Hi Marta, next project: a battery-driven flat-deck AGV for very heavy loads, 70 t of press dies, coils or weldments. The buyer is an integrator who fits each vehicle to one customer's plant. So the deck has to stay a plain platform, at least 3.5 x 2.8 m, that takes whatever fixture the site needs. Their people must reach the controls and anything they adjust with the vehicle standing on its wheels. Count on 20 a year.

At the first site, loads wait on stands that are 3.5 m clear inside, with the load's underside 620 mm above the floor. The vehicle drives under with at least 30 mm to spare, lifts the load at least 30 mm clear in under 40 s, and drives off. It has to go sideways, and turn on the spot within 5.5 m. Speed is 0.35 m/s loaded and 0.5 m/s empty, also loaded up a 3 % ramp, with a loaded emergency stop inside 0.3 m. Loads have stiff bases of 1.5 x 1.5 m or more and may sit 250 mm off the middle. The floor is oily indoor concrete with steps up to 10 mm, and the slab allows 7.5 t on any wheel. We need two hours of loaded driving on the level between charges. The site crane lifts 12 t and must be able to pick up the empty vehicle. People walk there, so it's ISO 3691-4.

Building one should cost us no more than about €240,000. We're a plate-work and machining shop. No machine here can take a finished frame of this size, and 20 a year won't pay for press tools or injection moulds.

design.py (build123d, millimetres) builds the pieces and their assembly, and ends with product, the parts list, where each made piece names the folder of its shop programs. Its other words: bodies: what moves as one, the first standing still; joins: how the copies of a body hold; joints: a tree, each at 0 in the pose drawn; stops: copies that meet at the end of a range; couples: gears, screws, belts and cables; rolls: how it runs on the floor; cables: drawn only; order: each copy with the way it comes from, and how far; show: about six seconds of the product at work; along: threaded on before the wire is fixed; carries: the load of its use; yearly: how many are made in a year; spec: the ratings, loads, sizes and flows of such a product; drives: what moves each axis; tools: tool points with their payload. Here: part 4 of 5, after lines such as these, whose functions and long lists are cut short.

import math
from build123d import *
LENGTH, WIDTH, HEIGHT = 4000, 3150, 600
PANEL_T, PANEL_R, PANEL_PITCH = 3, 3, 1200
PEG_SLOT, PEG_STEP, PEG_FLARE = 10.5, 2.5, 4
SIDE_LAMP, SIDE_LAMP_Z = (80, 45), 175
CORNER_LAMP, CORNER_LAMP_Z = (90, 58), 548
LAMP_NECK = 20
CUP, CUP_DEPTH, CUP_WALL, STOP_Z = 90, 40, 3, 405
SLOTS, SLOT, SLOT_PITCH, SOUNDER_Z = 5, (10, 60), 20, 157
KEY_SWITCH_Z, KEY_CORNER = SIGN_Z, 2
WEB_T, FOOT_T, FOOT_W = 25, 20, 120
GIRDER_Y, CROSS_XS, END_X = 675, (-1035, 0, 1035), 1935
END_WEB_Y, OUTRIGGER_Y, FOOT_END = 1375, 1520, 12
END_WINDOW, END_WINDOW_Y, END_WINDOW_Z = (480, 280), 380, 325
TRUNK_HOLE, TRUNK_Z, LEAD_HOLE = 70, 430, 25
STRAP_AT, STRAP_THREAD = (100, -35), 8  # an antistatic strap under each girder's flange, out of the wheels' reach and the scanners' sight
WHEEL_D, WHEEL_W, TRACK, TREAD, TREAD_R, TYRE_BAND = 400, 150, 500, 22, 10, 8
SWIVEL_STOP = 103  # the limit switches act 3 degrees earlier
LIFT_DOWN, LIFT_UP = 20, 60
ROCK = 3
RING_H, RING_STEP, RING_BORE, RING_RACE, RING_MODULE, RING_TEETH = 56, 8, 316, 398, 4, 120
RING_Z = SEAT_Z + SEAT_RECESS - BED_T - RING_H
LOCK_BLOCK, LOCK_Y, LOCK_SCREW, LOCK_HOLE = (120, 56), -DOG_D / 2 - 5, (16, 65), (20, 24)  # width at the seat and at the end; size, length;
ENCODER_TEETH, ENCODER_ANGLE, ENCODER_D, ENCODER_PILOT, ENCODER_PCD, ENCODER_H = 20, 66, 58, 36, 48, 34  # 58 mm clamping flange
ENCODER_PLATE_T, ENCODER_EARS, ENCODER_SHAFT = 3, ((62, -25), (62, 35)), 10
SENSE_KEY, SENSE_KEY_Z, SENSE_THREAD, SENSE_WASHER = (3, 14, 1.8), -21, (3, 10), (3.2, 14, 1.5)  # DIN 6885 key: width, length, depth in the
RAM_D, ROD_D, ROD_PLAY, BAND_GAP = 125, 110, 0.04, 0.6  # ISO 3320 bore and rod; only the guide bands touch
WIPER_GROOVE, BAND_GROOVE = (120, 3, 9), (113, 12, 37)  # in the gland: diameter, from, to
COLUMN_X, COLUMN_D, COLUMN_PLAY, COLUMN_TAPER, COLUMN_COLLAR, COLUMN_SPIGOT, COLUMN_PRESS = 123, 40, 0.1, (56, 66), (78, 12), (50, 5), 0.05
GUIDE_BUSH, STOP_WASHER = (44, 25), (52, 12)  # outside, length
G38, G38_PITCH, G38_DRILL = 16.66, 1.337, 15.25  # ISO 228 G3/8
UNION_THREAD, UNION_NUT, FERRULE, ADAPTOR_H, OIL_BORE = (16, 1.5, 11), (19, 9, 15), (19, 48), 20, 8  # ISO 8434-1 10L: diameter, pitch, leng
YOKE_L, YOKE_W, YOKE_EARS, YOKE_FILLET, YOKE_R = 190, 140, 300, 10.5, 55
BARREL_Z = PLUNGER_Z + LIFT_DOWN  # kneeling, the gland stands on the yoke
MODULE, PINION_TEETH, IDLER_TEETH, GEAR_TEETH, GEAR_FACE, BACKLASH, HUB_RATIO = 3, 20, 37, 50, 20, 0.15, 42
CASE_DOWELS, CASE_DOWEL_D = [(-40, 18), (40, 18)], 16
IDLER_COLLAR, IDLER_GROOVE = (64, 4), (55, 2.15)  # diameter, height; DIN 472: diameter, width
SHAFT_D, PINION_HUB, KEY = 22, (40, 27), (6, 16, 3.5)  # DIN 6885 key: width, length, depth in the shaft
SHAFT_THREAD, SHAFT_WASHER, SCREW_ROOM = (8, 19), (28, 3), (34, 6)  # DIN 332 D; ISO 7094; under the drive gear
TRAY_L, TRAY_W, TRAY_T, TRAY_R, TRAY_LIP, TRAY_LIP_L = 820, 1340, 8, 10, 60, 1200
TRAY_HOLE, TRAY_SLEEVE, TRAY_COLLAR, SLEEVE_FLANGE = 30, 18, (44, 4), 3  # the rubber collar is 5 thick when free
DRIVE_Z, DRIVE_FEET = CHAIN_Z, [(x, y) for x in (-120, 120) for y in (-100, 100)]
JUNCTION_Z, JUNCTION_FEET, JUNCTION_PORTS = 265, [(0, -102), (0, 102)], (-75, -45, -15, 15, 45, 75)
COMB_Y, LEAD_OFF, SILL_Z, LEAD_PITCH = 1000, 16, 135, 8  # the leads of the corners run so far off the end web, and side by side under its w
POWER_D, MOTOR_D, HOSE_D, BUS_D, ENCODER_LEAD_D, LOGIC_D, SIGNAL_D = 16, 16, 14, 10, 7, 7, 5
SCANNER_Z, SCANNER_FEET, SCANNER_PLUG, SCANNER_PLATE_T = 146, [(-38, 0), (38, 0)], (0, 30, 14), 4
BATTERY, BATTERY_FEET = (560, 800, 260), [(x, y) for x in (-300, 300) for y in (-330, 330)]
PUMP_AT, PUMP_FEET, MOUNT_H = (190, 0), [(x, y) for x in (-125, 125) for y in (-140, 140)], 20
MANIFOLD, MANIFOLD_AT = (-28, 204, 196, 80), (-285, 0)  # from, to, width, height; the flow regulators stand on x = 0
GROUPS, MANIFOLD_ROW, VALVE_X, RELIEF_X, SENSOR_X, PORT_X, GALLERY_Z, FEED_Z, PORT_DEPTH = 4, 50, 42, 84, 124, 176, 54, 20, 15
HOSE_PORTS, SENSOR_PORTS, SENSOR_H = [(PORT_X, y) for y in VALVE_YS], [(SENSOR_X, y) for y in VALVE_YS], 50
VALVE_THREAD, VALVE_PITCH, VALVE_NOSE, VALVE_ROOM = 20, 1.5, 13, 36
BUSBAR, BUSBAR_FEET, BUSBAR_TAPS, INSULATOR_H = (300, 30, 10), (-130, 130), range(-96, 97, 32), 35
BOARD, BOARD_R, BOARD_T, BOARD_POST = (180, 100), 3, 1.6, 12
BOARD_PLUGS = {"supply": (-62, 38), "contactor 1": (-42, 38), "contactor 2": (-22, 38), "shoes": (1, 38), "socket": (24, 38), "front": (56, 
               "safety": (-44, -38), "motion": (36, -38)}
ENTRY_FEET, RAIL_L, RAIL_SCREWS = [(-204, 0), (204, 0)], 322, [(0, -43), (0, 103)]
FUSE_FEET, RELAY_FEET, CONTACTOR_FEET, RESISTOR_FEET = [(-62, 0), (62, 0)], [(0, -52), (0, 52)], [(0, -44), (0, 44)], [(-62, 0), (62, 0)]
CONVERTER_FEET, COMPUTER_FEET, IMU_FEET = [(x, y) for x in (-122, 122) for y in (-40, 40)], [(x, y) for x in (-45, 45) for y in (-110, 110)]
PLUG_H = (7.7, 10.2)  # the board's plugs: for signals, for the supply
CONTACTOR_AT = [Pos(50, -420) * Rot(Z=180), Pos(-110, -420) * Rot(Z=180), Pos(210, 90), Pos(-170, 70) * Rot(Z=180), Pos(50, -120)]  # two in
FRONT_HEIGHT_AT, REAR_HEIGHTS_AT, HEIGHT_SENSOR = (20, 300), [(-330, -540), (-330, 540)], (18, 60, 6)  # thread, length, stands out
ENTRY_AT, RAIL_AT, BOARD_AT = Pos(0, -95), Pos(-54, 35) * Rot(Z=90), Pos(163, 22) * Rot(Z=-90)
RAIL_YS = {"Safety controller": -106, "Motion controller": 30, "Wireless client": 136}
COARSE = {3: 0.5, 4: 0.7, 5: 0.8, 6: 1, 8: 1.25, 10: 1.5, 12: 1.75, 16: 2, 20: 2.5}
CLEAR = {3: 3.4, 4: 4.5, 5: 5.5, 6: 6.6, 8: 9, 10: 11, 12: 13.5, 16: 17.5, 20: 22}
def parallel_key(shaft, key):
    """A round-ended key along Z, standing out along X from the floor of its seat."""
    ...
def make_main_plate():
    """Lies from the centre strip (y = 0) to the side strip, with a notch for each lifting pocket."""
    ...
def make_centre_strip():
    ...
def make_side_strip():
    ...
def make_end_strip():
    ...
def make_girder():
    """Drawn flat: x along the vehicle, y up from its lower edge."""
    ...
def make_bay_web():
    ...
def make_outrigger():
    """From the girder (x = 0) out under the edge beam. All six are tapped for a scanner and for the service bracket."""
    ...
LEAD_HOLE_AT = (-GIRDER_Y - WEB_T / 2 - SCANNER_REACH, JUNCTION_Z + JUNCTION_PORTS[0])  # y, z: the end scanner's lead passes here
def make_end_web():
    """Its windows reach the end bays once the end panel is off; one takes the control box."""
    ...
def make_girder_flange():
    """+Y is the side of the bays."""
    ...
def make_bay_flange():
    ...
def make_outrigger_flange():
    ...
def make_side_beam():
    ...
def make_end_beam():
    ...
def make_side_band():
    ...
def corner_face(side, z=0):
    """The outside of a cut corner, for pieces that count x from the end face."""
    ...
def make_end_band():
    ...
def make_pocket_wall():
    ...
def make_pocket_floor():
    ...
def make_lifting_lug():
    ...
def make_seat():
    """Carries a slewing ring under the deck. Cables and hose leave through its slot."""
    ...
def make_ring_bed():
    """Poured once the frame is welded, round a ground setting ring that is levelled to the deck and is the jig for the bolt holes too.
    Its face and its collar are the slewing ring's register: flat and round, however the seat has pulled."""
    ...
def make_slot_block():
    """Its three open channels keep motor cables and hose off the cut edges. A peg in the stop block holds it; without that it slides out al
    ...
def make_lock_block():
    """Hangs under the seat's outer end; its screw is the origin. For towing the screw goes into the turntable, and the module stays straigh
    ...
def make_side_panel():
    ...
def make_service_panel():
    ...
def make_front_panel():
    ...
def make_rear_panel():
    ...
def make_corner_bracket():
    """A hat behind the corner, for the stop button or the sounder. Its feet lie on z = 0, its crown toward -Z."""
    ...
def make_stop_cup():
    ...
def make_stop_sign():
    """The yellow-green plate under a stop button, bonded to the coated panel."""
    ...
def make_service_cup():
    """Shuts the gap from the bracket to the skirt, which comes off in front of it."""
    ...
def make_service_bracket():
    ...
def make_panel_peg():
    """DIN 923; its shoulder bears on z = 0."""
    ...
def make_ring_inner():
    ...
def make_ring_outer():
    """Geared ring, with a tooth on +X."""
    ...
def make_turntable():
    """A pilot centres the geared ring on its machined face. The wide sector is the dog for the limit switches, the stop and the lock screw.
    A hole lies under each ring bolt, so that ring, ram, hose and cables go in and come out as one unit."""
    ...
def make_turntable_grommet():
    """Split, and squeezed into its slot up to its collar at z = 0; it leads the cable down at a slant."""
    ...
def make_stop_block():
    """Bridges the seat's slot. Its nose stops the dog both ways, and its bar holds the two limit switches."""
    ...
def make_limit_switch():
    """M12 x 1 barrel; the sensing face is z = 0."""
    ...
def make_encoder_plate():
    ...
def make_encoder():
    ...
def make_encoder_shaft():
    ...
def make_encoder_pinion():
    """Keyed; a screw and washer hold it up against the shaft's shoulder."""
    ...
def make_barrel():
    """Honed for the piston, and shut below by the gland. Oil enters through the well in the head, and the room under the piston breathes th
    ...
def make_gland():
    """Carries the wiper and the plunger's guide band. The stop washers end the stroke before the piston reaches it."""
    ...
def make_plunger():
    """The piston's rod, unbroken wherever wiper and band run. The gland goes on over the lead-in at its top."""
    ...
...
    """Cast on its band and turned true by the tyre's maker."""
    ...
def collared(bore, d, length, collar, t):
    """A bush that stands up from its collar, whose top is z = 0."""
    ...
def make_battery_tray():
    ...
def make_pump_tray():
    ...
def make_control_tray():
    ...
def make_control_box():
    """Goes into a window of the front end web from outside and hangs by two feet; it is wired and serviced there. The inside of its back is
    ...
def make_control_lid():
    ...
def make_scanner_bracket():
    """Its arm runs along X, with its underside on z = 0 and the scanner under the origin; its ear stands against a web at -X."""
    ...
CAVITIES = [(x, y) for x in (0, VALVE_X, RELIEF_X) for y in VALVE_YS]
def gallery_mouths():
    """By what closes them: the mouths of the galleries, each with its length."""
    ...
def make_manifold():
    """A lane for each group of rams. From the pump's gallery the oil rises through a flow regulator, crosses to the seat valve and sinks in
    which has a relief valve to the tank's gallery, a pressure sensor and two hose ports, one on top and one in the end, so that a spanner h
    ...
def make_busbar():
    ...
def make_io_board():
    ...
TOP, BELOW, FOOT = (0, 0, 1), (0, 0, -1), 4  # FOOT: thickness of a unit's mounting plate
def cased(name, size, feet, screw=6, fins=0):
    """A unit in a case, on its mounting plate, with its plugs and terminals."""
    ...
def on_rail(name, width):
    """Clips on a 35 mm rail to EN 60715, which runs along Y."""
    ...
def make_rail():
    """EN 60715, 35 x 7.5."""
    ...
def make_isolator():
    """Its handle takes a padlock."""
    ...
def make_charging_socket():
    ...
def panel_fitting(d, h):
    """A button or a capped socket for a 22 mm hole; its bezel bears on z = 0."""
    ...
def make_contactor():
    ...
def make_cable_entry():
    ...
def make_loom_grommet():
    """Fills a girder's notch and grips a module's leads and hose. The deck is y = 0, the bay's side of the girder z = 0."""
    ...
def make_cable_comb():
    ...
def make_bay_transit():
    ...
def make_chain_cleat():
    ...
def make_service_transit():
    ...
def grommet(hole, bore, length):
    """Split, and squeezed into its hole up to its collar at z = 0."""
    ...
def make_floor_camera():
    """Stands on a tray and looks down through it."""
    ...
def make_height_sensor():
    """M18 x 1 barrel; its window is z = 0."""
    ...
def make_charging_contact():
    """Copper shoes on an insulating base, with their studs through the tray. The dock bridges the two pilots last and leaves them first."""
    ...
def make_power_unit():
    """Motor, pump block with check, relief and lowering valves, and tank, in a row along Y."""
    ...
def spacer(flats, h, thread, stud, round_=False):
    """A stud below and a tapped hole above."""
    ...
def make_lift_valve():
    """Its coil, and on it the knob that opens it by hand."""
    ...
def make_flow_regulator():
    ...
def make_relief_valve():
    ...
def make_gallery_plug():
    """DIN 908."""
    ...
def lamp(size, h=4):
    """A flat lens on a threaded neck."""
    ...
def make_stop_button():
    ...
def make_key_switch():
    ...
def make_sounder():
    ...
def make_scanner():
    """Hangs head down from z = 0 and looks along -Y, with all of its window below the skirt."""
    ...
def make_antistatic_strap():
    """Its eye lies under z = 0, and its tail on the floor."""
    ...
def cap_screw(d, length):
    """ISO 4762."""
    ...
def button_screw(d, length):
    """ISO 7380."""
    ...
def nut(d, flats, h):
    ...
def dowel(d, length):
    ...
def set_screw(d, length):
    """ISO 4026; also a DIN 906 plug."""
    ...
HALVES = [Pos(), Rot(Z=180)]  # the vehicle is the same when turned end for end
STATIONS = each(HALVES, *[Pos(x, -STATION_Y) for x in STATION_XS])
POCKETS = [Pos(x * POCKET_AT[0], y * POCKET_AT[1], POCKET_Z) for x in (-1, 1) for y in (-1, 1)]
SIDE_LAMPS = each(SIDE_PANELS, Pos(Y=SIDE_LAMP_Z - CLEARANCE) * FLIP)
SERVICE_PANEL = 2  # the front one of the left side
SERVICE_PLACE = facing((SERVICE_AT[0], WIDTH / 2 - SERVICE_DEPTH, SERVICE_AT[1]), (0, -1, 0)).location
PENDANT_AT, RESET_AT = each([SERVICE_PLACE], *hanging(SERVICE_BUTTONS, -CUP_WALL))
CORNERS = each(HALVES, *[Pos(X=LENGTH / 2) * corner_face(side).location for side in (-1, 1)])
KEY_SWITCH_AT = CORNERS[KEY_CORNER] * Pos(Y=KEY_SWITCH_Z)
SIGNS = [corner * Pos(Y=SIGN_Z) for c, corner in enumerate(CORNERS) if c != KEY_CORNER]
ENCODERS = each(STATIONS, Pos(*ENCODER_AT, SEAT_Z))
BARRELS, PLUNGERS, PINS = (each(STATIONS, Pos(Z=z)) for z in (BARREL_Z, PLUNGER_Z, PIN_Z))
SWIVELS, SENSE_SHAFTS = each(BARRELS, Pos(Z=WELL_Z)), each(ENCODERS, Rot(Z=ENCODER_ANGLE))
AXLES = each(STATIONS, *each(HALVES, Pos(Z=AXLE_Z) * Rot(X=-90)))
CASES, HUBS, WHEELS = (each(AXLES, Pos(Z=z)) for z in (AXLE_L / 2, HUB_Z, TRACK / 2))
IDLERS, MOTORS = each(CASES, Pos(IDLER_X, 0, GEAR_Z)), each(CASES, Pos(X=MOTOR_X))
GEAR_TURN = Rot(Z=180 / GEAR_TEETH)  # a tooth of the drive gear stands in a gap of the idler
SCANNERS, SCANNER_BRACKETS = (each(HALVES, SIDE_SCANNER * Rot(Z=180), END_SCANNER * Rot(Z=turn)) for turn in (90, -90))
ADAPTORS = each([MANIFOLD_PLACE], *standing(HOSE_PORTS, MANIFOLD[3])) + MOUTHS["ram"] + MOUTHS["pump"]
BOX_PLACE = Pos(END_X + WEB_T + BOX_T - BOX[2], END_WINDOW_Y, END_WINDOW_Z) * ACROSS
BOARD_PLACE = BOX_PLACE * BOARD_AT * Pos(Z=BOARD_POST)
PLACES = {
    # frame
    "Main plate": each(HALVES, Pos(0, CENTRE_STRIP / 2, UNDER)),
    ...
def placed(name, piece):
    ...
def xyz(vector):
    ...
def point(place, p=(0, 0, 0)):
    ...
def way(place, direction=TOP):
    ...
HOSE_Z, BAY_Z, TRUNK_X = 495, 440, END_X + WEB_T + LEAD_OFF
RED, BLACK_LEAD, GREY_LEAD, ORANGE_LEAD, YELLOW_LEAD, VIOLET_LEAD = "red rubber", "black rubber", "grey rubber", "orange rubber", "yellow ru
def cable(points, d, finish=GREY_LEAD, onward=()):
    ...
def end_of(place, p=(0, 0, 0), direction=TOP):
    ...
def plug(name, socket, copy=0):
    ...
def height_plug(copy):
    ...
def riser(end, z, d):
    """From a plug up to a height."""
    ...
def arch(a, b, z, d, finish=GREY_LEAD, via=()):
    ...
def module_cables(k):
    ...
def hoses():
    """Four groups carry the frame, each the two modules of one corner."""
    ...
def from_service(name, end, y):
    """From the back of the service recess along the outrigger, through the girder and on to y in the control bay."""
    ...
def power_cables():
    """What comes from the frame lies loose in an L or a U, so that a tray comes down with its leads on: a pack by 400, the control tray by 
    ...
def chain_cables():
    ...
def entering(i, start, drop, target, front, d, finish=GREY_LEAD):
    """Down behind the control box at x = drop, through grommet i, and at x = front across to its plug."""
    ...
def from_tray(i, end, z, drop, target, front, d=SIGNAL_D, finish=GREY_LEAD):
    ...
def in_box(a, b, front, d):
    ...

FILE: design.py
def control_cables():
    board = {name: end_of(BOARD_PLACE, (*p, BOARD_T + PLUG_H[name == "supply"])) for name, p in BOARD_PLUGS.items()}
    motion, safety, computer = (lambda i: plug("Motion controller", i)), (lambda i: plug("Safety controller", i)), (lambda name: plug("Navigation computer", name))
    coil, link = ([plug("Contactor", name, n) for n in range(len(CONTACTOR_AT))] for name in ("coil", "link"))
    packs, front_bms = [plug("Battery", ("bms", 1), 0), plug("Battery", ("bms", -1), 1)], plug("Battery", ("bms", 1), 1)
    (bus_near, _), (bus_far, _) = plug("Servo drive", ("bus", -1), 3), plug("Servo drive", ("bus", 1), 4)
    front, rear = (riser(plug("Junction box", "trunk", h), TRUNK_Z, 8) for h in (0, 1))
    return [from_tray(0, end_of(PLACES["Aerial"][0], (0, 0, -20), BELOW), 300, 1500, plug("Wireless client", "aerial"), 1940, 4, BLACK_LEAD), from_tray(1, computer("radio"), 320, 1640, plug("Wireless client", "net"), 1920),
            entering(2, [bus_near, bus_near + Vector(42, 0, 0)], bus_near.X + 42, motion(3), 1936, BUS_D, VIOLET_LEAD), from_tray(3, computer("motion"), 330, 1620, motion(7), 1952), from_tray(4, plug("Floor camera", "out"), 360, 1780, motion(2), 1920),
            from_tray(5, height_plug(0), 350, 1470, motion(6), 1940), entering(6, [*riser(front_bms, 410, SIGNAL_D), (front_bms[0].X, 320, 410)], 1700, motion(1), 1920, SIGNAL_D, VIOLET_LEAD),
            entering(7, [bus_far, bus_far + Vector(42, 0, 0)], bus_far.X + 42, motion(0), 1936, BUS_D, VIOLET_LEAD), entering(8, from_service("pendant", end_of(PENDANT_AT, (-3, -4.5, -40), BELOW), 360), 1700, safety(3), 1930, 8, YELLOW_LEAD),
            entering(9, [*rear, (-1850, -18, TRUNK_Z), (-1850, 333, TRUNK_Z), (1200, 333, TRUNK_Z)], 1700, board["rear"], 1890, 8), entering(10, [*riser(plug("Junction box", "trunk", 2), TRUNK_Z, 8), (-1490, 354, TRUNK_Z), (1200, 354, TRUNK_Z)], 1640, board["pump"], 1876, 8),
            entering(11, [*front, (1780, 18, TRUNK_Z)], 1780, board["front"], 1958, 8), from_tray(12, plug("Converter", "24 V"), 385, 1660, board["supply"], 1948, 8, RED),
            from_tray(13, coil[0], 355, 1770, board["contactor 1"], 1940), from_tray(14, coil[1], 315, 1460, board["contactor 2"], 1930), from_tray(15, coil[3], 320, 1450, board["shoes"], 1922), from_tray(16, coil[4], 375, 1530, board["socket"], 1900),
            from_tray(17, plug("Brake relay", "coils"), 315, 1630, board["brakes"], 1892, SIGNAL_D, YELLOW_LEAD), entering(18, from_service("pilot", plug("Charging socket", "pilot"), 560), 1700, board["pilot"], 1862, 6, YELLOW_LEAD),
            arch(link[3], coil[2], 250, SIGNAL_D, via=[(1450, 150), (1700, 150)]), arch(link[2], plug("Charging contact", "pilot"), 210, SIGNAL_D), arch(link[0], plug("Precharge unit", "coil"), 215, SIGNAL_D),
            arch(*packs, 410, SIGNAL_D, VIOLET_LEAD, [(end[0].X, 320) for end in packs]), arch(plug("Inertial unit", "out"), computer("imu"), 195, SIGNAL_D, via=[(1660, -500)]),
            cable([point(place, (6, 0, z)) for place, z in ((RESET_AT, -40), (RESET_AT, -62), (PENDANT_AT, -62), (PENDANT_AT, -40))], SIGNAL_D),
            in_box(board["safety"], safety(1), 1926, 7), in_box(board["motion"], motion(4), 1946, 7), in_box(safety(7), motion(5), 1956, SIGNAL_D)]


def pump_cables():
    port = lambda side, i: plug("Junction box", (side, i), 2)
    valves = [end_of(p, (-13, 0, 58)) for p in PLACES["Lift valve"]]
    bus_in, bus_out = ([end_of(p, (0, y, SENSOR_H)) for p in PLACES["Pressure sensor"]] for y in (5, -5))
    return [*[arch(valve, port(1, n), 330 - 20 * n, SIGNAL_D, via=[(valve[0].X - 60 + 10 * n, y) for y in (valve[0].Y + 24, 230)]) for n, valve in enumerate(valves)],
            *[arch(a, b, 255, SIGNAL_D, VIOLET_LEAD) for a, b in zip(bus_in, [*bus_out[1:], port(1, 4)])],
            arch(plug("Power unit", "relay"), port(-1, 5), 385, SIGNAL_D, via=[(-1200, -220), (-1200, 520), (-1580, 520)]), arch(plug("Power unit", "lower"), port(-1, 4), 365, SIGNAL_D, via=[(-1275, 500), (-1610, 500)]),
            arch(plug("Floor camera", "out", 1), port(-1, 0), 200, SIGNAL_D, via=[(-1873, 460)]), arch(height_plug(1), port(-1, 2), 240, SIGNAL_D, via=[(-1845, 500)]), arch(height_plug(2), port(-1, 3), 220, SIGNAL_D, via=[(-1740, 540)])]


def under_window(side, i):
    """A lead dips under the end web's window on its way to port i."""
    z, low, out, back = JUNCTION_Z + JUNCTION_PORTS[i], SILL_Z + LEAD_PITCH * i, 700 - LEAD_PITCH * i, 62 + LEAD_PITCH * i
    return [(TRUNK_X, side * y, h) for y, h in ((out, z), (out, low), (back, low), (back, z), (42, z))]


def corner_cables(h, side):
    """From one corner along the gap behind the end panel, to that end's junction box."""
    corner, half = Pos(X=LENGTH / 2) * corner_face(side).location, HALVES[h]
    at = lambda along, deep, z: point(corner, (-side * along, z, -deep))
    lamp_lead = lambda x, z: [(x, side * (WIDTH / 2 - 20), SIDE_LAMP_Z), (x, side * (WIDTH / 2 - 40), SIDE_LAMP_Z), (x, side * (WIDTH / 2 - 40), z), at(-84.5, 35, z), at(107, 35, z)]
    across = lambda p: [p, (TRUNK_X, p[1], p[2])]
    leads = {5: [at(0, 20, CORNER_LAMP_Z), at(0, 45, CORNER_LAMP_Z), at(0, 45, 460), at(117, 45, 460)], 4: [at(0, 82, STOP_Z), at(0, 103, STOP_Z), *across(at(50, 103, STOP_Z))],
             2: lamp_lead(PANEL_PITCH, 250), 1: [at(0, 30, SOUNDER_Z + 42), at(0, 30, 220), at(102, 30, 220)]}
    x, y, z = point(SCANNERS[side < 0], SCANNER_PLUG)
    if side > 0:
        leads |= {3: lamp_lead(0, 280), 0: [(x, y, z), (x, y, 205), (x, OUTRIGGER_Y + 9, 205), (PANEL_PITCH, OUTRIGGER_Y + 9, 205), at(-69.3, 50, 205), at(100, 50, 205)]}
    elif h:
        leads[3] = [at(0, 40, KEY_SWITCH_Z), at(0, 62, KEY_SWITCH_Z), *across(at(80, 62, KEY_SWITCH_Z))]
    end_scanner = [(x, y, z), (x, y, LEAD_HOLE_AT[1]), (TRUNK_X, *LEAD_HOLE_AT), *under_window(side, 0)]
    out = [cable([point(half, p) for p in end_scanner], SIGNAL_D)] * (side < 0)
    for i, lead in leads.items():
        z = JUNCTION_Z + JUNCTION_PORTS[i]
        path = [*lead, (TRUNK_X, side * 1250, lead[-1][2]), (TRUNK_X, side * (COMB_Y + 50), z), *under_window(side, i)]
        out.append(cable([point(half, p) for p in path], SIGNAL_D))
    return out


def harness():
    return [*[c for k in range(len(STATIONS)) for c in module_cables(k)], *hoses(), *power_cables(), *chain_cables(), *control_cables(), *pump_cables(), *[c for h in (0, 1) for side in (-1, 1) for c in corner_cables(h, side)]]


def crossings(centre, width):
    """Where cables and hoses pass the bay webs, on either side of the vehicle, counted from the centre of a transit plate."""
    runs = [(a, b, c["d"]) for c in harness() for (_, a, _), (_, b, _) in zip(c["through"], c["through"][1:])]
    return sorted({(round(abs(a[1]) - centre[0], 1), round(a[2] - centre[1], 1), d) for a, b, d in runs for x in CROSS_XS if (a[0] - x) * (b[0] - x) < 0 and abs(abs(a[1]) - centre[0]) < width / 2})


if __name__ == "__main__":
    assembly = Compound(children=[
        *placed("Main plate", make_main_plate()),  # Main plate
        *placed("Centre strip", make_centre_strip()),  # Centre strip
        *placed("Side strip", make_side_strip()),  # Side strip
        *placed("End strip", make_end_strip()),  # End strip
        *placed("Girder", make_girder()),  # Girder
        *placed("Bay web", make_bay_web()),  # Bay web
        *placed("Outrigger", make_outrigger()),  # Outrigger
        *placed("End web", make_end_web()),  # End web
        *placed("Girder flange", make_girder_flange()),  # Girder flange
        *placed("Bay flange", make_bay_flange()),  # Bay flange
        *placed("Outrigger flange", make_outrigger_flange()),  # Outrigger flange
        *placed("Side beam", make_side_beam()),  # Side beam
        *placed("End beam", make_end_beam()),  # End beam
        *placed("Side band", make_side_band()),  # Side band
        *placed("End band", make_end_band()),  # End band
        *placed("Pocket wall", make_pocket_wall()),  # Pocket wall
        *placed("Pocket floor", make_pocket_floor()),  # Pocket floor
        *placed("Lifting lug", make_lifting_lug()),  # Lifting lug
        *placed("Seat", make_seat()),  # Seat
        *placed("Ring bed", make_ring_bed()),  # Ring bed
        *placed("Slot block", make_slot_block()),  # Slot block
        *placed("Lock block", make_lock_block()),  # Lock block
        *placed("Lock screw", cap_screw(*LOCK_SCREW)),  # Lock screw
        *placed("Lock nut", nut(LOCK_SCREW[0], 24, 14.8)),  # Lock nut
        *placed("Antistatic strap", make_antistatic_strap()),  # Antistatic strap
        *placed("Strap screw", cap_screw(STRAP_THREAD, 20)),  # Strap screw
        *placed("Side panel", make_side_panel()),  # Side panel
        *placed("Service panel", make_service_panel()),  # Service panel
        *placed("Front panel", make_front_panel()),  # Front panel
        *placed("Rear panel", make_rear_panel()),  # Rear panel
        *placed("Corner bracket", make_corner_bracket()),  # Corner bracket
        *placed("Stop cup", make_stop_cup()),  # Stop cup
        *placed("Stop button", make_stop_button()),  # Stop button
        *placed("Stop sign", make_stop_sign()),  # Stop sign
        *placed("Sounder", make_sounder()),  # Sounder
        *placed("Key switch", make_key_switch()),  # Key switch
        *placed("Button nut", nut(22, 28, 6)),  # Button nut
        *placed("Side lamp", lamp(SIDE_LAMP)),  # Side lamp
        *placed("Corner lamp", lamp(CORNER_LAMP)),  # Corner lamp
        *placed("Lamp nut", nut(LAMP_NECK, 30, 10)),  # Lamp nut
        *placed("Panel peg", make_panel_peg()),  # Panel peg
        *placed("Foot screw", button_screw(8, 20)),  # Foot screw
        *placed("Service bracket", make_service_bracket()),  # Service bracket
        *placed("Service bracket screw", cap_screw(8, 20)),  # Service bracket screw
        *placed("Service cup", make_service_cup()),  # Service cup
        *placed("Isolator", make_isolator()),  # Isolator
        *placed("Charging socket", make_charging_socket()),  # Charging socket
        *placed("Service screw", button_screw(6, 16)),  # Service screw
        *placed("Pendant socket", panel_fitting(24, 22)),  # Pendant socket
        *placed("Reset button", panel_fitting(20, 11)),  # Reset button
        *placed("Service transit", make_service_transit()),  # Service transit
        *placed("Service transit screw", cap_screw(6, 16)),  # Service transit screw
        *placed("Ring inner", make_ring_inner()),  # Ring inner
        *placed("Ring outer", make_ring_outer()),  # Ring outer
        *placed("Ring bolt", cap_screw(16, 60)),  # Ring bolt
        *placed("Turntable", make_turntable()),  # Turntable
        *placed("Turntable bolt", cap_screw(16, 60)),  # Turntable bolt
        *placed("Turntable grommet", make_turntable_grommet()),  # Turntable grommet
        *placed("Stop block", make_stop_block()),  # Stop block
        *placed("Block bolt", cap_screw(10, 100)),  # Block bolt
        *placed("Limit switch", make_limit_switch()),  # Limit switch
        *placed("Switch nut", nut(12, 18, 6)),  # Switch nut
        *placed("Encoder plate", make_encoder_plate()),  # Encoder plate
        *placed("Encoder plate screw", button_screw(6, 12)),  # Encoder plate screw
        *placed("Encoder", make_encoder()),  # Encoder
        *placed("Encoder shaft", make_encoder_shaft()),  # Encoder shaft
        *placed("Encoder screw", cap_screw(4, 10)),  # Encoder screw
        *placed("Encoder key", parallel_key(ENCODER_SHAFT, SENSE_KEY)),  # Encoder key
        *placed("Encoder pinion", make_encoder_pinion()),  # Encoder pinion
        *placed("Pinion washer", ring(*SENSE_WASHER)),  # Pinion washer
        *placed("Pinion screw", cap_screw(3, 10)),  # Pinion screw
        *placed("Barrel", make_barrel()),  # Barrel
        *placed("Barrel bolt", cap_screw(20, 55)),  # Barrel bolt
        *placed("Burst valve", make_burst_valve()),  # Burst valve
        *placed("Oil swivel", make_oil_swivel()),  # Oil swivel
        *placed("Swivel head", make_swivel_head()),  # Swivel head
        *placed("Swivel screw", cap_screw(5, 16)),  # Swivel screw
        *placed("Ram breather", make_breather()),  # Ram breather
        *placed("Gland", make_gland()),  # Gland
        *placed("Gland screw", cap_screw(6, 20)),  # Gland screw
        *placed("Wiper", make_wiper()),  # Wiper
        *placed("Guide band", make_guide_band()),  # Guide band
        *placed("Guide column", make_guide_column()),  # Guide column
        *placed("Stop washer", make_stop_washer()),  # Stop washer
        *placed("Column bolt", cap_screw(20, 300)),  # Column bolt
        *placed("Plunger", make_plunger()),  # Plunger
        *placed("Piston", make_piston()),  # Piston
        *placed("Piston seal", make_piston_seal()),  # Piston seal
        *placed("Piston band", make_piston_band()),  # Piston band
        *placed("Spigot O-ring", make_spigot_ring()),  # Spigot O-ring
        *placed("Piston bolt", cap_screw(20, 80)),  # Piston bolt
        *placed("Yoke", make_yoke()),  # Yoke
        *placed("Guide bush", ring(COLUMN_D, GUIDE_BUSH[0] + 0.06, GUIDE_BUSH[1])),  # Guide bush
        *placed("Plunger bolt", cap_screw(16, 45)),  # Plunger bolt
        *placed("Rocker pin", make_rocker_pin()),  # Rocker pin
        *placed("Pin screw", cap_screw(10, 35)),  # Pin screw
        *placed("Axle beam", make_axle_beam()),  # Axle beam
        *placed("Rocker bush", make_rocker_bush()),  # Rocker bush
        *placed("Grease nipple", make_grease_nipple()),  # Grease nipple
        *placed("Grease plug", set_screw(10, 8)),  # Grease plug
        *placed("Case dowel", dowel(CASE_DOWEL_D, 40)),  # Case dowel
        *placed("Gear case", make_gear_case()),  # Gear case
        *placed("Drain plug", set_screw(10, 8)),  # Drain plug
        *placed("Breather", make_breather()),  # Breather
        *placed("Case bolt", cap_screw(16, 45)),  # Case bolt
        *placed("Idler pin", make_idler_pin()),  # Idler pin
        *placed("Bearing inner", make_bearing_inner()),  # Bearing inner
        *placed("Bearing outer", make_bearing_outer()),  # Bearing outer
        *placed("Idler", make_idler()),  # Idler
        *placed("Idler circlip", circlip(46, IDLER_GROOVE[0], 2, 14)),  # Idler circlip
        *placed("Motor", make_motor()),  # Motor
        *placed("Motor rotor", make_motor_rotor()),  # Motor rotor
        *placed("Motor screw", cap_screw(8, 25)),  # Motor screw
        *placed("Pinion key", parallel_key(SHAFT_D, KEY)),  # Pinion key
        *placed("Pinion", make_pinion()),  # Pinion
        *placed("Gear cover", make_gear_cover()),  # Gear cover
        *placed("Cover screw", button_screw(8, 20)),  # Cover screw
        *placed("Hub spindle", make_hub_spindle()),  # Hub spindle
        *placed("Hub drum", make_hub_drum()),  # Hub drum
        *placed("Hub input", make_hub_input()),  # Hub input
        *placed("Gear key", parallel_key(SHAFT_D, KEY)),  # Gear key
        *placed("Drive gear", make_drive_gear()),  # Drive gear
        *placed("Shaft washer", ring(CLEAR[8], *SHAFT_WASHER)),  # Shaft washer
        *placed("Shaft screw", button_screw(8, 16)),  # Shaft screw
        *placed("Hub bolt", cap_screw(16, 55)),  # Hub bolt
        *placed("Tie bolt", cap_screw(16, 120)),  # Tie bolt
        *placed("Rim", make_rim()),  # Rim
        *placed("Tyre band", make_tyre_band()),  # Tyre band
        *placed("Tread", make_tread()),  # Tread
        *placed("Wheel bolt", cap_screw(16, 45)),  # Wheel bolt
        *placed("Servo drive", cased("Servo drive", (270, 170, 90), DRIVE_FEET, 8, 10)),  # Servo drive
        *placed("Drive screw", cap_screw(8, 20)),  # Drive screw
        *placed("Junction box", cased("Junction box", (60, 180, 30), JUNCTION_FEET)),  # Junction box
        *placed("Junction screw", cap_screw(6, 12)),  # Junction screw
        *placed("Cable comb", make_cable_comb()),  # Cable comb
        *placed("Comb screw", cap_screw(6, 12)),  # Comb screw
        *placed("Loom grommet", make_loom_grommet()),  # Loom grommet
        *placed("Grommet screw", cap_screw(6, 16)),  # Grommet screw
        *placed("Bay transit", make_bay_transit()),  # Bay transit
        *placed("Chain cleat", make_chain_cleat()),  # Chain cleat
        *placed("Transit screw", cap_screw(6, 16)),  # Transit screw
        *placed("Trunk grommet", grommet(TRUNK_HOLE, TRUNK_HOLE - 10, WEB_T)),  # Trunk grommet
        *placed("Lead grommet", grommet(LEAD_HOLE, SIGNAL_D + 1, WEB_T)),  # Lead grommet
        *placed("Scanner bracket", make_scanner_bracket()),  # Scanner bracket
        *placed("Bracket screw", cap_screw(8, 20)),  # Bracket screw
        *placed("Scanner", make_scanner()),  # Scanner
        *placed("Scanner screw", cap_screw(5, 12)),  # Scanner screw
        *placed("Battery tray", make_battery_tray()),  # Battery tray
        *placed("Tray bush", collared(TRAY_SLEEVE, TRAY_HOLE, TRAY_T - 1, *TRAY_COLLAR)),  # Tray bush
        *placed("Tray sleeve", collared(10.5, TRAY_SLEEVE, TRAY_T + TRAY_COLLAR[1], TRAY_COLLAR[0], SLEEVE_FLANGE)),  # Tray sleeve
        *placed("Tray screw", button_screw(10, 30)),  # Tray screw
        *placed("Battery", cased("Battery", BATTERY, BATTERY_FEET, 8)),  # Battery
        *placed("Battery screw", cap_screw(8, 12)),  # Battery screw
        *placed("Pump tray", make_pump_tray()),  # Pump tray
        *placed("Rubber mount", spacer(40, MOUNT_H, 8, 8, True)),  # Rubber mount
        *placed("Power unit", make_power_unit()),  # Power unit
        *placed("Pump screw", cap_screw(8, 12)),  # Pump screw
        *placed("Manifold", make_manifold()),  # Manifold
        *placed("Manifold washer", ring(8.4, 16, 1.6)),  # Manifold washer
        *placed("Manifold bolt", cap_screw(8, 90)),  # Manifold bolt
        *placed("Flow regulator", make_flow_regulator()),  # Flow regulator
        *placed("Lift valve", make_lift_valve()),  # Lift valve
        *placed("Relief valve", make_relief_valve()),  # Relief valve
        *placed("Gallery plug", make_gallery_plug()),  # Gallery plug
        *placed("Pressure sensor", port_fitting(20, SENSOR_H, 3, 10)),  # Pressure sensor
        *placed("Port adaptor", port_fitting(UNION_THREAD[0], ADAPTOR_H, OIL_BORE, ADAPTOR_H)),  # Port adaptor
        *placed("Hose fitting", make_hose_fitting()),  # Hose fitting
        *placed("Floor camera", make_floor_camera()),  # Floor camera
        *placed("Camera screw", cap_screw(6, 10)),  # Camera screw
        *placed("Height sensor", make_height_sensor()),  # Height sensor
        *placed("Sensor nut", nut(HEIGHT_SENSOR[0], 24, 4)),  # Sensor nut
        *placed("Control tray", make_control_tray()),  # Control tray
        *placed("Main fuse", cased("Main fuse", (100, 44, 40), FUSE_FEET)),  # Main fuse
        *placed("Fuse block", cased("Fuse block", (100, 60, 40), FUSE_FEET)),  # Fuse block
        *placed("Brake relay", cased("Brake relay", (56, 80, 60), RELAY_FEET)),  # Brake relay
        *placed("Contactor", make_contactor()),  # Contactor
        *placed("Precharge unit", cased("Precharge unit", (100, 34, 32), RESISTOR_FEET)),  # Precharge unit
        *placed("Converter", cased("Converter", (220, 120, 62), CONVERTER_FEET, 6, 8)),  # Converter
        *placed("Insulator", spacer(32, INSULATOR_H, 8, 8)),  # Insulator
        *placed("Busbar", make_busbar()),  # Busbar
        *placed("Busbar screw", cap_screw(8, 25)),  # Busbar screw
        *placed("Cable lug", ring(8.4, 22, 2)),  # Cable lug
        *placed("Terminal screw", cap_screw(8, 12)),  # Terminal screw
        *placed("Charging contact", make_charging_contact()),  # Charging contact
        *placed("Contact screw", button_screw(6, 12)),  # Contact screw
        *placed("Navigation computer", cased("Navigation computer", (120, 196, 58), COMPUTER_FEET, 6, 6)),  # Navigation computer
        *placed("Inertial unit", cased("Inertial unit", (50, 40, 28), IMU_FEET)),  # Inertial unit
        *placed("Unit screw", cap_screw(6, 10)),  # Unit screw
        *placed("Aerial", lamp((60, 60), 16)),  # Aerial
        *placed("Control box", make_control_box()),  # Control box
        *placed("Box screw", button_screw(6, 16)),  # Box screw
        *placed("Cable entry", make_cable_entry()),  # Cable entry
        *placed("Entry screw", cap_screw(5, 10)),  # Entry screw
        *placed("Rail", make_rail()),  # Rail
        *placed("Rail screw", button_screw(5, 8)),  # Rail screw
        *placed("Safety controller", on_rail("Safety controller", 110)),  # Safety controller
        *placed("Motion controller", on_rail("Motion controller", 130)),  # Motion controller
        *placed("Wireless client", on_rail("Wireless client", 50)),  # Wireless client
        *placed("Board post", spacer(5.5, BOARD_POST, 3, 5)),  # Board post
        *placed("IO board", make_io_board()),  # IO board
        *placed("Board screw", cap_screw(3, 8)),  # Board screw
        *placed("Control lid", make_control_lid()),  # Control lid
        *placed("Lid screw", button_screw(6, 16)),  # Lid screw
    ])


# ================================================================ product
S355, S235, GEAR_STEEL = "structural steel S355", "mild steel S235", "case-hardening steel 16MnCr5"
PALE, DARK, BLACK, ORANGE, ZINC = "#e4e4e4 paint", "#26282a paint", "#101010 paint", "#f58214 paint", "zinc steel"
N_STATIONS, N_WHEELS = len(STATIONS), len(WHEELS)
WHEEL_RATED, WHEEL_PEAK, WHEEL_SPEED = 1130, 2260, 171  # 12 and 24 N m through 2.5 x 42 at 90 %; full torque to 2000 rpm (0.4 m/s, loaded), 3000 rpm empty (0.6 m/s)
WORKING_BAR, RELIEF_BAR, SHOCK_BAR, LIFT_SPEED = 120, 135, 160, 3  # the rated load asks 80 bar in the middle and up to 107 bar 300 mm off it; the regulators pass 2.2 l/min a ram
LIFT_RATED, LIFT_PEAK = (round(math.pi / 4 * RAM_D**2 * bar / 10, -3) for bar in (WORKING_BAR, RELIEF_BAR))
PAYLOAD = 70000
MOTOR = "servo motor 96 V 2.5 kW 12 Nm at 2000 rpm, 3000 rpm at most, 130 flange, with shaft seal, safety encoder and 24 V spring brake of 8 Nm with hand release"
HUB = "planetary wheel hub reducer 42:1, 3000 Nm, 80 kN running and 160 kN at rest on tapered rollers, lip seal"
TYRE = "press-on tyre 400 x 150 x 340, cast polyurethane 95 Shore A on a steel band, 75 kN at 2 km/h"
ENCODER = "multi-turn absolute encoder 58 mm, keyed shaft, CANopen Safety, 24 V 2 W"
BEARING = "deep groove ball bearing 6205 C3, 25 x 52 x 15, open"
OIL_SWIVEL = "ball-bearing elbow swivel DN8, 250 bar, flanged stem with O-ring, 10L hose port"


def made(folder, material, finish, **more):
    return {"folder": folder, "material": material, "finish": finish, **more}


def bought(name, grams=None, finish=None, **more):
    return {"bought": name, **({"grams": grams, "finish": finish} if grams else {}), **more}


def thread(is_male, d, pitch, start, end):
    return {"male": is_male, "d": d, "pitch": pitch, "from": xyz(start), "to": xyz(end)}


def male(d, pitch, start, end):
    return thread(True, d, pitch, (0, 0, start), (0, 0, end))


def female(d, points, start, end, pitch=None):
    return [thread(False, d, pitch or COARSE[d], (*p, start), (*p, end)) for p in points]


def spacer_threads(d, h, stud):
    return [male(d, COARSE[d], 0, -stud), *female(d, [(0, 0)], h, 0.4 * h)]


def mouth_threads(mouths, d, pitch, depth):
    return [thread(False, d, pitch, plane.origin, plane.origin - plane.z_dir * depth) for plane, _ in mouths]

def manifold_threads():
    h = MANIFOLD[3]
    mouths = mouth_threads(sum(gallery_mouths().values(), []), G38, G38_PITCH, PORT_DEPTH)
    return mouths + female(G38, HOSE_PORTS + SENSOR_PORTS, h, h - PORT_DEPTH, G38_PITCH) + female(VALVE_THREAD, CAVITIES, h, h - PORT_DEPTH, VALVE_PITCH)


def share(name, k=0, of=1):
    """The copies of a piece that belong to the k-th of several like stations."""
    count = len(PLACES[name]) // of
    return [f"{name}-{k * count + i + 1}" for i in range(count)]


def shares(k, of, *names):
    return [copy for name in names for copy in share(name, k, of)]


def nearest(name, place, count=1):
    near = sorted(range(len(PLACES[name])), key=lambda i: (PLACES[name][i].position - place.position).length)
    return [f"{name}-{i + 1}" for i in sorted(near[:count])]


def shaft_end(j, which):
    """Washer and screw of a wheel's pinion (0) or drive gear (1)."""
    return shares(2 * j + which, 2 * N_WHEELS, "Shaft washer", "Shaft screw")


def bodies():
    out = {"frame": ["Centre strip-1"]}
    for k in range(N_STATIONS):
        out[f"turntable {k + 1}"] = shares(k, N_STATIONS, "Ring outer", "Turntable", "Turntable bolt", "Barrel", "Barrel bolt", "Burst valve", "Oil swivel", "Swivel screw", "Turntable grommet",
                                           "Ram breather", "Gland", "Gland screw", "Wiper", "Guide band", "Guide column", "Stop washer", "Column bolt")
        out[f"encoder {k + 1}"] = shares(k, N_STATIONS, "Encoder shaft", "Encoder key", "Encoder pinion", "Pinion washer", "Pinion screw")
        out[f"yoke {k + 1}"] = shares(k, N_STATIONS, "Plunger", "Piston", "Piston seal", "Piston band", "Spigot O-ring", "Piston bolt", "Yoke", "Guide bush", "Plunger bolt", "Rocker pin", "Pin screw")
        out[f"axle {k + 1}"] = shares(k, N_STATIONS, "Axle beam", "Rocker bush", "Grease nipple", "Grease plug", "Case dowel", "Gear case", "Drain plug", "Breather", "Case bolt", "Idler pin", "Bearing inner",
                                      "Motor", "Motor screw", "Gear cover", "Cover screw", "Hub spindle", "Hub bolt", "Tie bolt")
    for j in range(N_WHEELS):
        out[f"wheel {j + 1}"] = shares(j, N_WHEELS, "Hub drum", "Rim", "Tyre band", "Tread", "Wheel bolt")
        out[f"gear {j + 1}"] = shares(j, N_WHEELS, "Hub input", "Gear key", "Drive gear") + shaft_end(j, 1)
        out[f"idler {j + 1}"] = shares(j, N_WHEELS, "Idler", "Bearing outer", "Idler circlip")
        out[f"rotor {j + 1}"] = shares(j, N_WHEELS, "Motor rotor", "Pinion key", "Pinion") + shaft_end(j, 0)
    return out


def hinge(name, on, moves, place, axis, **more):
    return {"name": name, "type": "hinge", "on": on, "moves": moves, "at": point(place), "axis": axis, **more}


def joints():
    out = []
    for n, station in enumerate(STATIONS, 1):
        out += [hinge(f"swivel {n}", "frame", f"turntable {n}", station * Pos(Z=RING_Z + RING_H / 2), TOP, range=[-SWIVEL_STOP, SWIVEL_STOP]),
                hinge(f"encoder {n}", "frame", f"encoder {n}", ENCODERS[n - 1], TOP),
                {"name": f"lift {n}", "type": "slide", "on": f"turntable {n}", "moves": f"yoke {n}", "at": point(station, (0, 0, BARREL_Z + BAND_GROOVE[2])), "axis": [0, 0, -1], "range": [-LIFT_DOWN, LIFT_UP]},
                hinge(f"rocker {n}", f"yoke {n}", f"axle {n}", PINS[n - 1], [1, 0, 0], range=[-ROCK, ROCK], holds_by="load", after={f"lift {n}": -LIFT_DOWN})]
    for j in range(N_WHEELS):
        for name, place in (("wheel", WHEELS[j]), ("gear", HUBS[j]), ("idler", IDLERS[j] * Pos(Z=GEAR_FACE / 2)), ("rotor", MOTORS[j])):
            out.append(hinge(f"{name} {j + 1}", f"axle {j // 2 + 1}", f"{name} {j + 1}", place, [0, 1, 0]))
    return out


def stops():
    out = [{"joint": f"{joint} {n}", "at": at, "between": [f"{a}-{n}", f"{b}-{n}"]} for n in range(1, N_STATIONS + 1) for joint, at, a, b in (
        ("swivel", -SWIVEL_STOP, "Turntable", "Stop block"), ("swivel", SWIVEL_STOP, "Turntable", "Stop block"), ("lift", -LIFT_DOWN, "Yoke", "Gland"),
        ("rocker", -ROCK, "Axle beam", "Yoke"), ("rocker", ROCK, "Axle beam", "Yoke"))]
    return out + [{"joint": f"lift {n}", "at": LIFT_UP, "between": [f"Yoke-{n}", f"Stop washer-{2 * n}"]} for n in range(1, N_STATIONS + 1)]


def couples():
    out = [{"follows": f"encoder {n}", "drive": f"swivel {n}", "ratio": -RING_TEETH / ENCODER_TEETH, "between": [f"Encoder pinion-{n}", f"Ring outer-{n}"]} for n in range(1, N_STATIONS + 1)]
    for n in range(1, N_WHEELS + 1):
        out += [{"follows": f"gear {n}", "drive": f"wheel {n}", "ratio": -HUB_RATIO, "between": [f"Hub input-{n}", f"Hub drum-{n}"], "unit": True},
                {"follows": f"idler {n}", "drive": f"gear {n}", "ratio": -GEAR_TEETH / IDLER_TEETH, "between": [f"Idler-{n}", f"Drive gear-{n}"]},
                {"follows": f"rotor {n}", "drive": f"idler {n}", "ratio": -IDLER_TEETH / PINION_TEETH, "between": [f"Pinion-{n}", f"Idler-{n}"]}]
    return out


def drives():
    # A swivel is listed without a drive: its two wheel motors steer it (2820 N m rated and 5650 at their peak; loaded, it asks 2500 on the spot), and their brakes hold it
    # A lift is a single-acting cylinder that the weight lowers. Its brake is the seat valve of its group, shut without current; the rams of a group share their oil
    return [*[{"joint": f"wheel {n}", "by": [f"Motor-{n}", f"Motor rotor-{n}"], "rated": WHEEL_RATED, "peak": WHEEL_PEAK, "speed": WHEEL_SPEED, "brake": True} for n in range(1, N_WHEELS + 1)],
            *[{"joint": f"lift {n}", "by": [f"Barrel-{n}", f"Piston-{n}"], "rated": LIFT_RATED, "peak": LIFT_PEAK, "speed": LIFT_SPEED, "brake": True} for n in range(1, N_STATIONS + 1)]]


def welds():
    """MAG fillet welds. The deck's butt welds go through all 25 mm: the V is filled by submerged arc and ground flush before any web stands on it,
    and the root is ground out and sealed from the top, in the bevel that stays in sight."""
    out = []
    for h in (1, 2):  # half 1 has the deck plates on +Y and the girder on -Y
        o = 3 - h
        out += [(f"Main plate-{h}", "Centre strip-1"), (f"Side strip-{h}", f"Main plate-{h}"), (f"End strip-{h}", "Main plate-1"), (f"End strip-{h}", "Main plate-2"),
                (f"Girder-{o}", f"Main plate-{h}"), (f"Side beam-{h}", f"Side strip-{h}"), (f"End beam-{h}", f"End strip-{h}"), (f"End web-{h}", f"End beam-{h}"),
                (f"End web-{h}", "Girder-1"), (f"End web-{h}", "Girder-2"), (f"Girder flange-{h}", f"Girder-{h}"), (f"Side band-{o}", f"Side beam-{h}"), (f"End band-{h}", f"End beam-{h}")]
        out += [(f"End strip-{h}", other) for other in ("Centre strip-1", *shares(0, 1, "Side strip", "Girder"))] + [(f"End beam-{h}", girder) for girder in share("Girder")]
        out += [(web, other) for web in share("Bay web") for other in (f"Girder-{h}", f"Main plate-{h}")] + [(flange, f"Girder flange-{h}") for flange in share("Bay flange")]
        for web, flange in zip(share("Outrigger", h - 1, 2), share("Outrigger flange", h - 1, 2)):
            out += [(web, f"Girder-{o}"), (web, f"Main plate-{h}"), (web, f"Side strip-{h}"), (web, f"Side beam-{h}"), (flange, web), (flange, f"Girder flange-{o}")]
        out += [(seat, plate) for seat in share("Seat", h - 1, 2) for plate in (f"Main plate-{o}", f"Side strip-{o}", f"Girder-{h}", f"Side beam-{o}")]
        out += [(bracket, ("Front panel-1", "Rear panel-1")[h - 1]) for bracket in share("Corner bracket", h - 1, 2)]
    out += [(web, other) for web, flange in zip(share("Bay web"), share("Bay flange")) for other in (flange, "Centre strip-1")]
    out += zip(share("Lock block"), share("Seat"))
    for n, pocket in enumerate(POCKETS, 1):
        out += [*[(f"Pocket wall-{n}", nearest(plate, pocket)[0]) for plate in ("Main plate", "Side strip")], (f"Pocket floor-{n}", f"Pocket wall-{n}"), (f"Lifting lug-{n}", f"Pocket floor-{n}")]
    return [[a, b, "weld"] for a, b in out]


def joins():
    out = welds() + [[f"{name}-1", "Rail-1", "clamp"] for name in RAIL_YS] + [[f"{name} grommet-{h}", f"End web-{h}", "press"] for name in ("Trunk", "Lead") for h in (1, 2)]
    for k in range(N_STATIONS):
        out += [[copy, f"{into}-{k + 1}", "press"] for into, *names in (("Axle beam", "Rocker bush", "Case dowel"), ("Yoke", "Guide bush"), ("Piston", "Piston seal"), ("Turntable", "Turntable grommet", "Guide column"))
                for copy in shares(k, N_STATIONS, *names)]
        out.append([f"Ring bed-{k + 1}", f"Seat-{k + 1}", "glue"])
    for n in range(1, N_WHEELS + 1):
        out += [[f"{a}-{n}", f"{b}-{n}", "press"] for a, b in (("Idler pin", "Gear case"), ("Bearing inner", "Idler pin"), ("Bearing outer", "Idler"), ("Tyre band", "Rim"))]
    return out + [[copy, "Front panel-1" if sign.position.X > 0 else "Rear panel-1", "glue"] for copy, sign in zip(share("Stop sign"), SIGNS)]


def put(copies, direction=None, travel=0, **more):
    return {"put": [copies] if isinstance(copies, str) else copies, **({"from": list(direction), "travel": travel} if direction else {}), **more}


def group(name, steps, *coming, **more):
    return [{"group": name, "steps": steps}, put(f"@{name}", *coming, **more)]


def frame_order():
    """The frame is welded upside down, on its deck plates."""
    steps = [put("Centre strip-1"), put(share("Main plate"), BELOW, 30), put(share("Side strip"), BELOW, 30), put(share("End strip"), BELOW, 30)]
    for n in range(1, len(POCKETS) + 1):
        steps += group(f"pocket {n}", [put(f"Pocket floor-{n}"), put(f"Lifting lug-{n}", TOP, 20), put(f"Pocket wall-{n}", TOP, 110)], BELOW, 40)
    steps += [put(share(name), BELOW, 500) for name in ("End beam", "Girder", "Seat", "Lock block", "Side beam", "Bay web", "Outrigger", "End web", "Girder flange", "Bay flange", "Outrigger flange")]
    return steps + [put(share(name), BELOW, 520) for name in ("Side band", "End band")]


def ram_order(k):
    """Each ram is built whole and tried at pressure."""
    of = lambda *names: shares(k, N_STATIONS, *names)
    gland = [put(of("Gland")), put(of("Guide band"), in_place="opened"), put(of("Wiper"), BELOW, 20)]
    piston = [put(of("Piston")), *[put(of(name), in_place="opened") for name in ("Spigot O-ring", "Piston seal", "Piston band")]]
    rod = [put(of("Plunger")), *group(f"gland {k + 1}", gland, TOP, 130), *group(f"piston {k + 1}", piston, TOP, 30), put(of("Piston bolt"), TOP, 150)]
    return [put(of("Barrel")), *group(f"rod {k + 1}", rod, BELOW, 200), put(of("Gland screw"), BELOW, 70), put(of("Ram breather"), way(PLACES["Ram breather"][k]), 60)]


def swivel_order(k):
    """Ram, turntable and slewing ring are built on the bench, open from above: there the hose is made up and tried at pressure, and the motor cables are coiled in."""
    of, station = lambda *names: shares(k, N_STATIONS, *names), STATIONS[k]
    inward, outward = way(station, (0, 1, 0)), way(station, (0, -1, 0))
    encoder = [put(of("Encoder", "Encoder shaft")), put(of("Encoder plate"), BELOW, 40), put(of("Encoder screw"), BELOW, 40), put(of("Encoder key"), way(SENSE_SHAFTS[k], (1, 0, 0)), 70),
               *[put(of(name), BELOW, 30) for name in ("Encoder pinion", "Pinion washer", "Pinion screw")]]
    block = [put(of("Stop block")), put(of("Limit switch"), inward, 40), put(of("Switch nut"), inward, 35)]
    table = [*ram_order(k), put(of("Turntable"), TOP, 110), put(of("Barrel bolt"), BELOW, 220),
             put(of("Guide column"), BELOW, 190), put(of("Burst valve"), TOP, 60), put(of("Oil swivel", "Swivel head"), TOP, 40), put(of("Swivel screw"), TOP, 70), put(f"Hose fitting-{k + 1}", inward, 240),
             put(of("Turntable grommet"), TOP, 130), put(of("Ring inner", "Ring outer"), TOP, 100), put(of("Turntable bolt"), BELOW, 330)]
    return [put(of("Ring bed"), in_place="poured"), *group(f"turntable {k + 1}", table, BELOW, 480), put(of("Ring bolt"), BELOW, 480), put(of("Slot block"), path=[way(station, (0, 70, 0)), [0, 0, -480]]),
            *group(f"encoder {k + 1}", encoder, path=[way(SENSE_SHAFTS[k], (6, 0, 0)), [0, 0, -480]]), put(of("Encoder plate screw"), BELOW, 480), *group(f"stop {k + 1}", block, BELOW, 480), put(of("Block bolt"), BELOW, 480),
            *group(f"lock {k + 1}", [put(of("Lock screw")), put(of("Lock nut"), inward, 45)], outward, 180)]


def drive_order(j):
    of, out, back = lambda *names: shares(j, N_WHEELS, *names), way(AXLES[j]), way(AXLES[j], BELOW)
    idler = [put(of("Idler")), put(of("Bearing inner", "Bearing outer"), out, 25), put(of("Idler circlip"), out, 15)]
    hub = [put(of("Hub spindle", "Hub drum", "Hub input")), put(of("Gear key"), way(HUBS[j] * GEAR_TURN, (1, 0, 0)), 150), put(of("Drive gear"), back, 30), *[put(copy, back, 25) for copy in shaft_end(j, 1)]]
    case = [put(of("Gear case")), *[put(of(name), way(PLACES[name][j]), 70) for name in ("Drain plug", "Breather")]]
    return [put(of("Case dowel"), out, 30), *group(f"case {j + 1}", case, out, 30), put(of("Case bolt"), out, 100), *group(f"idler {j + 1}", idler, out, 40), put(of("Idler pin"), out, 70),
            put(of("Gear cover"), out, 20), put(of("Cover screw"), out, 30), *group(f"hub {j + 1}", hub, out, 60), put(of("Hub bolt", "Tie bolt"), out, 240)]


def motor_order(j):
    of, out, back = lambda *names: shares(j, N_WHEELS, *names), way(AXLES[j]), way(AXLES[j], BELOW)
    motor = [put(of("Motor", "Motor rotor")), put(of("Pinion key"), way(MOTORS[j], (1, 0, 0)), 70), put(of("Pinion"), out, 55), *[put(copy, out, 25) for copy in shaft_end(j, 0)]]
    return [*group(f"motor {j + 1}", motor, back, 400), put(of("Motor screw"), back, 400)]


def wheel_order(j):
    of, out = lambda *names: shares(j, N_WHEELS, *names), way(AXLES[j])
    return [*group(f"wheel {j + 1}", [put(of("Rim")), put(of("Tyre band", "Tread"), out, 160)], out, 280), put(of("Wheel bolt"), out, 120)]


def wheel_set_order(k):
    """The yoke is bolted to its ram, and the axle is raised into it. The motor that covers the rocker pin follows through the open side of the frame, and then the outer wheel."""
    of, ahead, behind = lambda *names: shares(k, N_STATIONS, *names), way(STATIONS[k], (1, 0, 0)), way(STATIONS[k], (-1, 0, 0))
    inner, outer = 2 * k, 2 * k + 1
    axle = [put(of("Axle beam")), put(of("Rocker bush")[0], ahead, 50), put(of("Rocker bush")[1], behind, 50), put(of("Grease nipple"), behind, 20), put(of("Grease plug"), BELOW, 20),
            *drive_order(inner), *drive_order(outer), *motor_order(outer), *wheel_order(inner)]
    return [*group(f"yoke {k + 1}", [put(of("Yoke")), put(of("Guide bush"), TOP, 40)], BELOW, 200), put(of("Plunger bolt"), BELOW, 220), *group(f"axle {k + 1}", axle, BELOW, 320),
            put(of("Rocker pin"), path=[way(STATIONS[k], (YOKE_L + 10, 0, 0)), [0, 0, -200]]), put(of("Pin screw"), BELOW, 150), put(of("Stop washer"), BELOW, 200), put(of("Column bolt"), BELOW, 490),
            *motor_order(inner), *wheel_order(outer)]


def floor_sensors(h, heights):
    steps = [put(f"Floor camera-{h + 1}", TOP, 70), put(share("Camera screw", h, 2), TOP, 70)]
    for n in heights:
        steps += [put(f"Height sensor-{n}", TOP, 80), put(f"Sensor nut-{2 * n}", TOP, 80), put(f"Sensor nut-{2 * n - 1}", BELOW, 20)]
    return steps


def bay_order():
    down = lambda *names, travel=280: [put(share(name), TOP, travel) for name in names]
    steps = []
    for h, half in enumerate(HALVES):
        ahead, up_a_bay = way(half, (1, 0, 0)), [way(half, (80, 0, 0)), way(half, (0, -50, 0)), [0, 0, -460]]
        off_a_girder = [way(half, (0, -80, 0)), way(half, (60, 0, 0)), [0, 0, -340]]
        steps += [put(share("Loom grommet", h, 2), path=[way(half, (0, 90, 0)), [0, 0, -480]]), put(share("Grommet screw", h, 2), way(half, (0, 1, 0)), 60),
                  put(shares(h, 2, "Bay transit", "Chain cleat"), path=up_a_bay), put(share("Transit screw", h, 2), path=up_a_bay), put(shares(h, 2, "Trunk grommet", "Lead grommet"), ahead, 60),
                  put(f"Service transit-{h + 1}", path=off_a_girder), put(share("Service transit screw", h, 2), path=off_a_girder),
                  put(share("Cable comb", h, 2), ahead, 60), put(share("Comb screw", h, 2), ahead, 60),
                  put(share("Servo drive", h, 2), path=[way(half, (0, 80, 0)), [0, 0, -420]]), put(share("Drive screw", h, 2), way(half, (0, 1, 0)), 120),
                  put(f"Junction box-{h + 1}", ahead, 60), put(share("Junction screw", h, 3), ahead, 60)]
    for n in (1, 2):
        steps += group(f"battery {n}", [put(f"Battery tray-{n}"), put(f"Battery-{n}", TOP, 70), put(share("Battery screw", n - 1, 2), TOP, 280)], BELOW, 320)
    pump = [put("Pump tray-1"), *down("Rubber mount", "Power unit", "Pump screw", "Manifold", "Manifold washer", "Manifold bolt", "Flow regulator", "Relief valve", "Lift valve", "Pressure sensor"),
            *[put(copy, way(place), 15) for name in ("Port adaptor", "Gallery plug") for copy, place in zip(share(name), PLACES[name])],
            put("Junction box-3", TOP, 280), put(share("Junction screw", 2, 3), TOP, 280),
            *floor_sensors(1, (2, 3))]
    control = [put("Control tray-1"), put(["Charging contact-1", "Aerial-1"], BELOW, 50), put(share("Contact screw"), BELOW, 40), put(share("Lamp nut")[-1], TOP, 70), *floor_sensors(0, (1,)),
               put(shares(0, 1, "Main fuse", "Fuse block", "Brake relay", "Contactor", "Precharge unit", "Converter", "Navigation computer", "Inertial unit", "Insulator"), TOP, 70),
               *down("Unit screw", "Busbar", "Busbar screw", "Cable lug", "Terminal screw", travel=110)]
    front = lambda *names: [put(share(name), way(BOX_PLACE), 170) for name in names]
    rail = [put("Rail-1"), *[put(f"{name}-1", way(BOX_PLACE * RAIL_AT, (0, 1, 0)), RAIL_L + 10) for name in RAIL_YS]]
    box = [put("Control box-1"), *group("controllers", rail, way(BOX_PLACE), 170), *front("Rail screw", "Board post", "IO board", "Board screw")]
    unions = [put(copy, path=[way(place, (0, 0, 15)), [0, 0, 150], [0, math.copysign(END_WINDOW_Y, place.position.Y) - place.position.Y, 0], [-600, 0, 0]])
              for copy, place in zip(share("Hose fitting")[N_STATIONS:], ADAPTORS)]
    # With the trays up, the hoses are made up through the rear windows, and the leads are drawn into the open control box and plugged
    return [*steps, *group("pump bay", pump, BELOW, 300), *group("control bay", control, BELOW, 120), *[put(share(name), BELOW, 40) for name in ("Tray bush", "Tray sleeve", "Tray screw", "Antistatic strap", "Strap screw")], *unions,
            *group("control box", box, way(BOX_PLACE), 200), *front("Box screw", "Cable entry", "Entry screw", "Control lid", "Lid screw")]


def scanner_order():
    steps = []
    for n, bracket in enumerate(SCANNER_BRACKETS):
        of = lambda name: share(name, n, len(SCANNERS))
        steps += [*group(f"scanner {n + 1}", [put(of("Scanner")), put(of("Scanner bracket"), TOP, 20), put(of("Scanner screw"), TOP, 80)], path=[way(bracket, (60, 0, 0)), [0, 0, -140]]),
                  put(of("Bracket screw"), way(bracket, (1, 0, 0)), 30)]
    return steps


def service_order():
    out, back = way(SERVICE_PLACE, BELOW), way(SERVICE_PLACE)
    steps = [put("Service bracket-1"), put("Service cup-1", out, 20), put(["Isolator-1", "Charging socket-1"], back, 180), put(share("Service screw"), out, 70),
             put(["Pendant socket-1", "Reset button-1"], out, 90), put(share("Button nut")[-2:], back, 130)]
    return [*group("service recess", steps, out, 140), put(share("Service bracket screw"), path=[[90, 0, 0], [0, 0, -440]])]


def skirt_order():
    steps, panels = [put(share("Panel peg", h, 2), path=[[0, 0, -30], way(half, (60, 60, 0))]) for h, half in enumerate(HALVES)], share("Side panel")
    panels.insert(SERVICE_PANEL, "Service panel-1")
    for c, corner in enumerate(CORNERS):
        steps += [put(f"Corner lamp-{c + 1}", way(corner), 30), put(share("Lamp nut")[len(SIDE_LAMPS) + c], way(corner, BELOW), 20)]
    for n, lamp_at in enumerate(SIDE_LAMPS, 1):
        steps += group(f"side panel {n}", [put(panels[n - 1]), put(f"Side lamp-{n}", way(lamp_at), 30), put(f"Lamp nut-{n}", way(lamp_at, BELOW), 40)],
                       path=[way(lamp_at, (PEG_STEP, 0, 0)), way(lamp_at, (0, 0, 50))])
    for h, panel in enumerate(("Front panel-1", "Rear panel-1")):
        end = [put(panel), *[put(share("Corner bracket", c, 4), way(CORNERS[c], BELOW), 60) for c in (2 * h, 2 * h + 1)]]
        for c in (2 * h, 2 * h + 1):
            out, back = way(CORNERS[c]), way(CORNERS[c], BELOW)
            end += [put(f"Sounder-{c + 1}", path=[way(CORNERS[c], (0, 0, 14)), [0, 0, 90], way(CORNERS[c], (0, 0, -60))]), put(f"Stop cup-{c + 1}", out, 50), put(f"Stop button-{c + 1}", out, 90),
                    put(share("Button nut")[2 * c:2 * c + 2], back, 60)]
        if h:
            end += [put("Key switch-1", way(KEY_SWITCH_AT), 50), put(share("Button nut")[2 * len(CORNERS)], way(KEY_SWITCH_AT, BELOW), 50)]
        steps += group(f"end panel {h + 1}", end, path=[way(HALVES[h], (0, PEG_STEP, 0)), way(HALVES[h], (210, 0, 0))])
    return [*steps, put(share("Foot screw"), BELOW, 40), *[put(copy, way(sign), 20) for copy, sign in zip(share("Stop sign"), SIGNS)]]


def everyone(joint, value):
    return {f"{joint} {n}": value for n in range(1, N_STATIONS + 1)}


def steered(angle):
    """A module swivels by turning its two wheels against each other."""
    sides = [math.copysign(1, wheel.position.Y - STATIONS[j // 2].position.Y) for j, wheel in enumerate(WHEELS)]
    return everyone("swivel", angle) | {f"wheel {n}": -side * angle * TRACK / WHEEL_D for n, side in enumerate(sides, 1)}


product = {
    "name": "70 t flat-deck heavy-load AGV",
    "yearly": 20,
    "pieces": {
        "Main plate": made("main_plate", S355, PALE),
        "Centre strip": made("centre_strip", S355, PALE),
        "Side strip": made("side_strip", S355, PALE),
        "End strip": made("end_strip", S355, PALE),
        "Girder": made("girder", S355, DARK),
        "Bay web": made("bay_web", S355, DARK),
        "Outrigger": made("outrigger", S355, DARK),
        "End web": made("end_web", S355, DARK),
        "Girder flange": made("girder_flange", S355, DARK),
        "Bay flange": made("bay_flange", S355, DARK),
        "Outrigger flange": made("outrigger_flange", S355, DARK),
        "Side beam": made("side_beam", S355, DARK),
        "End beam": made("end_beam", S355, DARK),
        "Side band": made("side_band", S235, BLACK),
        "End band": made("end_band", S235, BLACK),
        "Pocket wall": made("pocket_wall", S355, BLACK),
        "Pocket floor": made("pocket_floor", S355, BLACK),
        "Lifting lug": made("lifting_lug", S355, PALE),
        "Seat": made("seat", S355, DARK),
        "Ring bed": bought("pourable epoxy levelling resin for slewing rings", 170, "#3c6e50 plastic", material="resin"),
        "Slot block": made("slot_block", "PA12", "black plastic"),
        "Lock block": made("lock_block", S355, DARK, threads=female(LOCK_SCREW[0], [(0, 0)], WEB_T, 0)),
        "Lock screw": bought("ISO4762 M16x65"),
        "Lock nut": bought("ISO4032 M16"),
        "Antistatic strap": bought("antistatic strap 25 x 4 x 230, conductive rubber on a copper braid, with a steel eye for M8", 35, "black rubber", material="rubber NBR"),
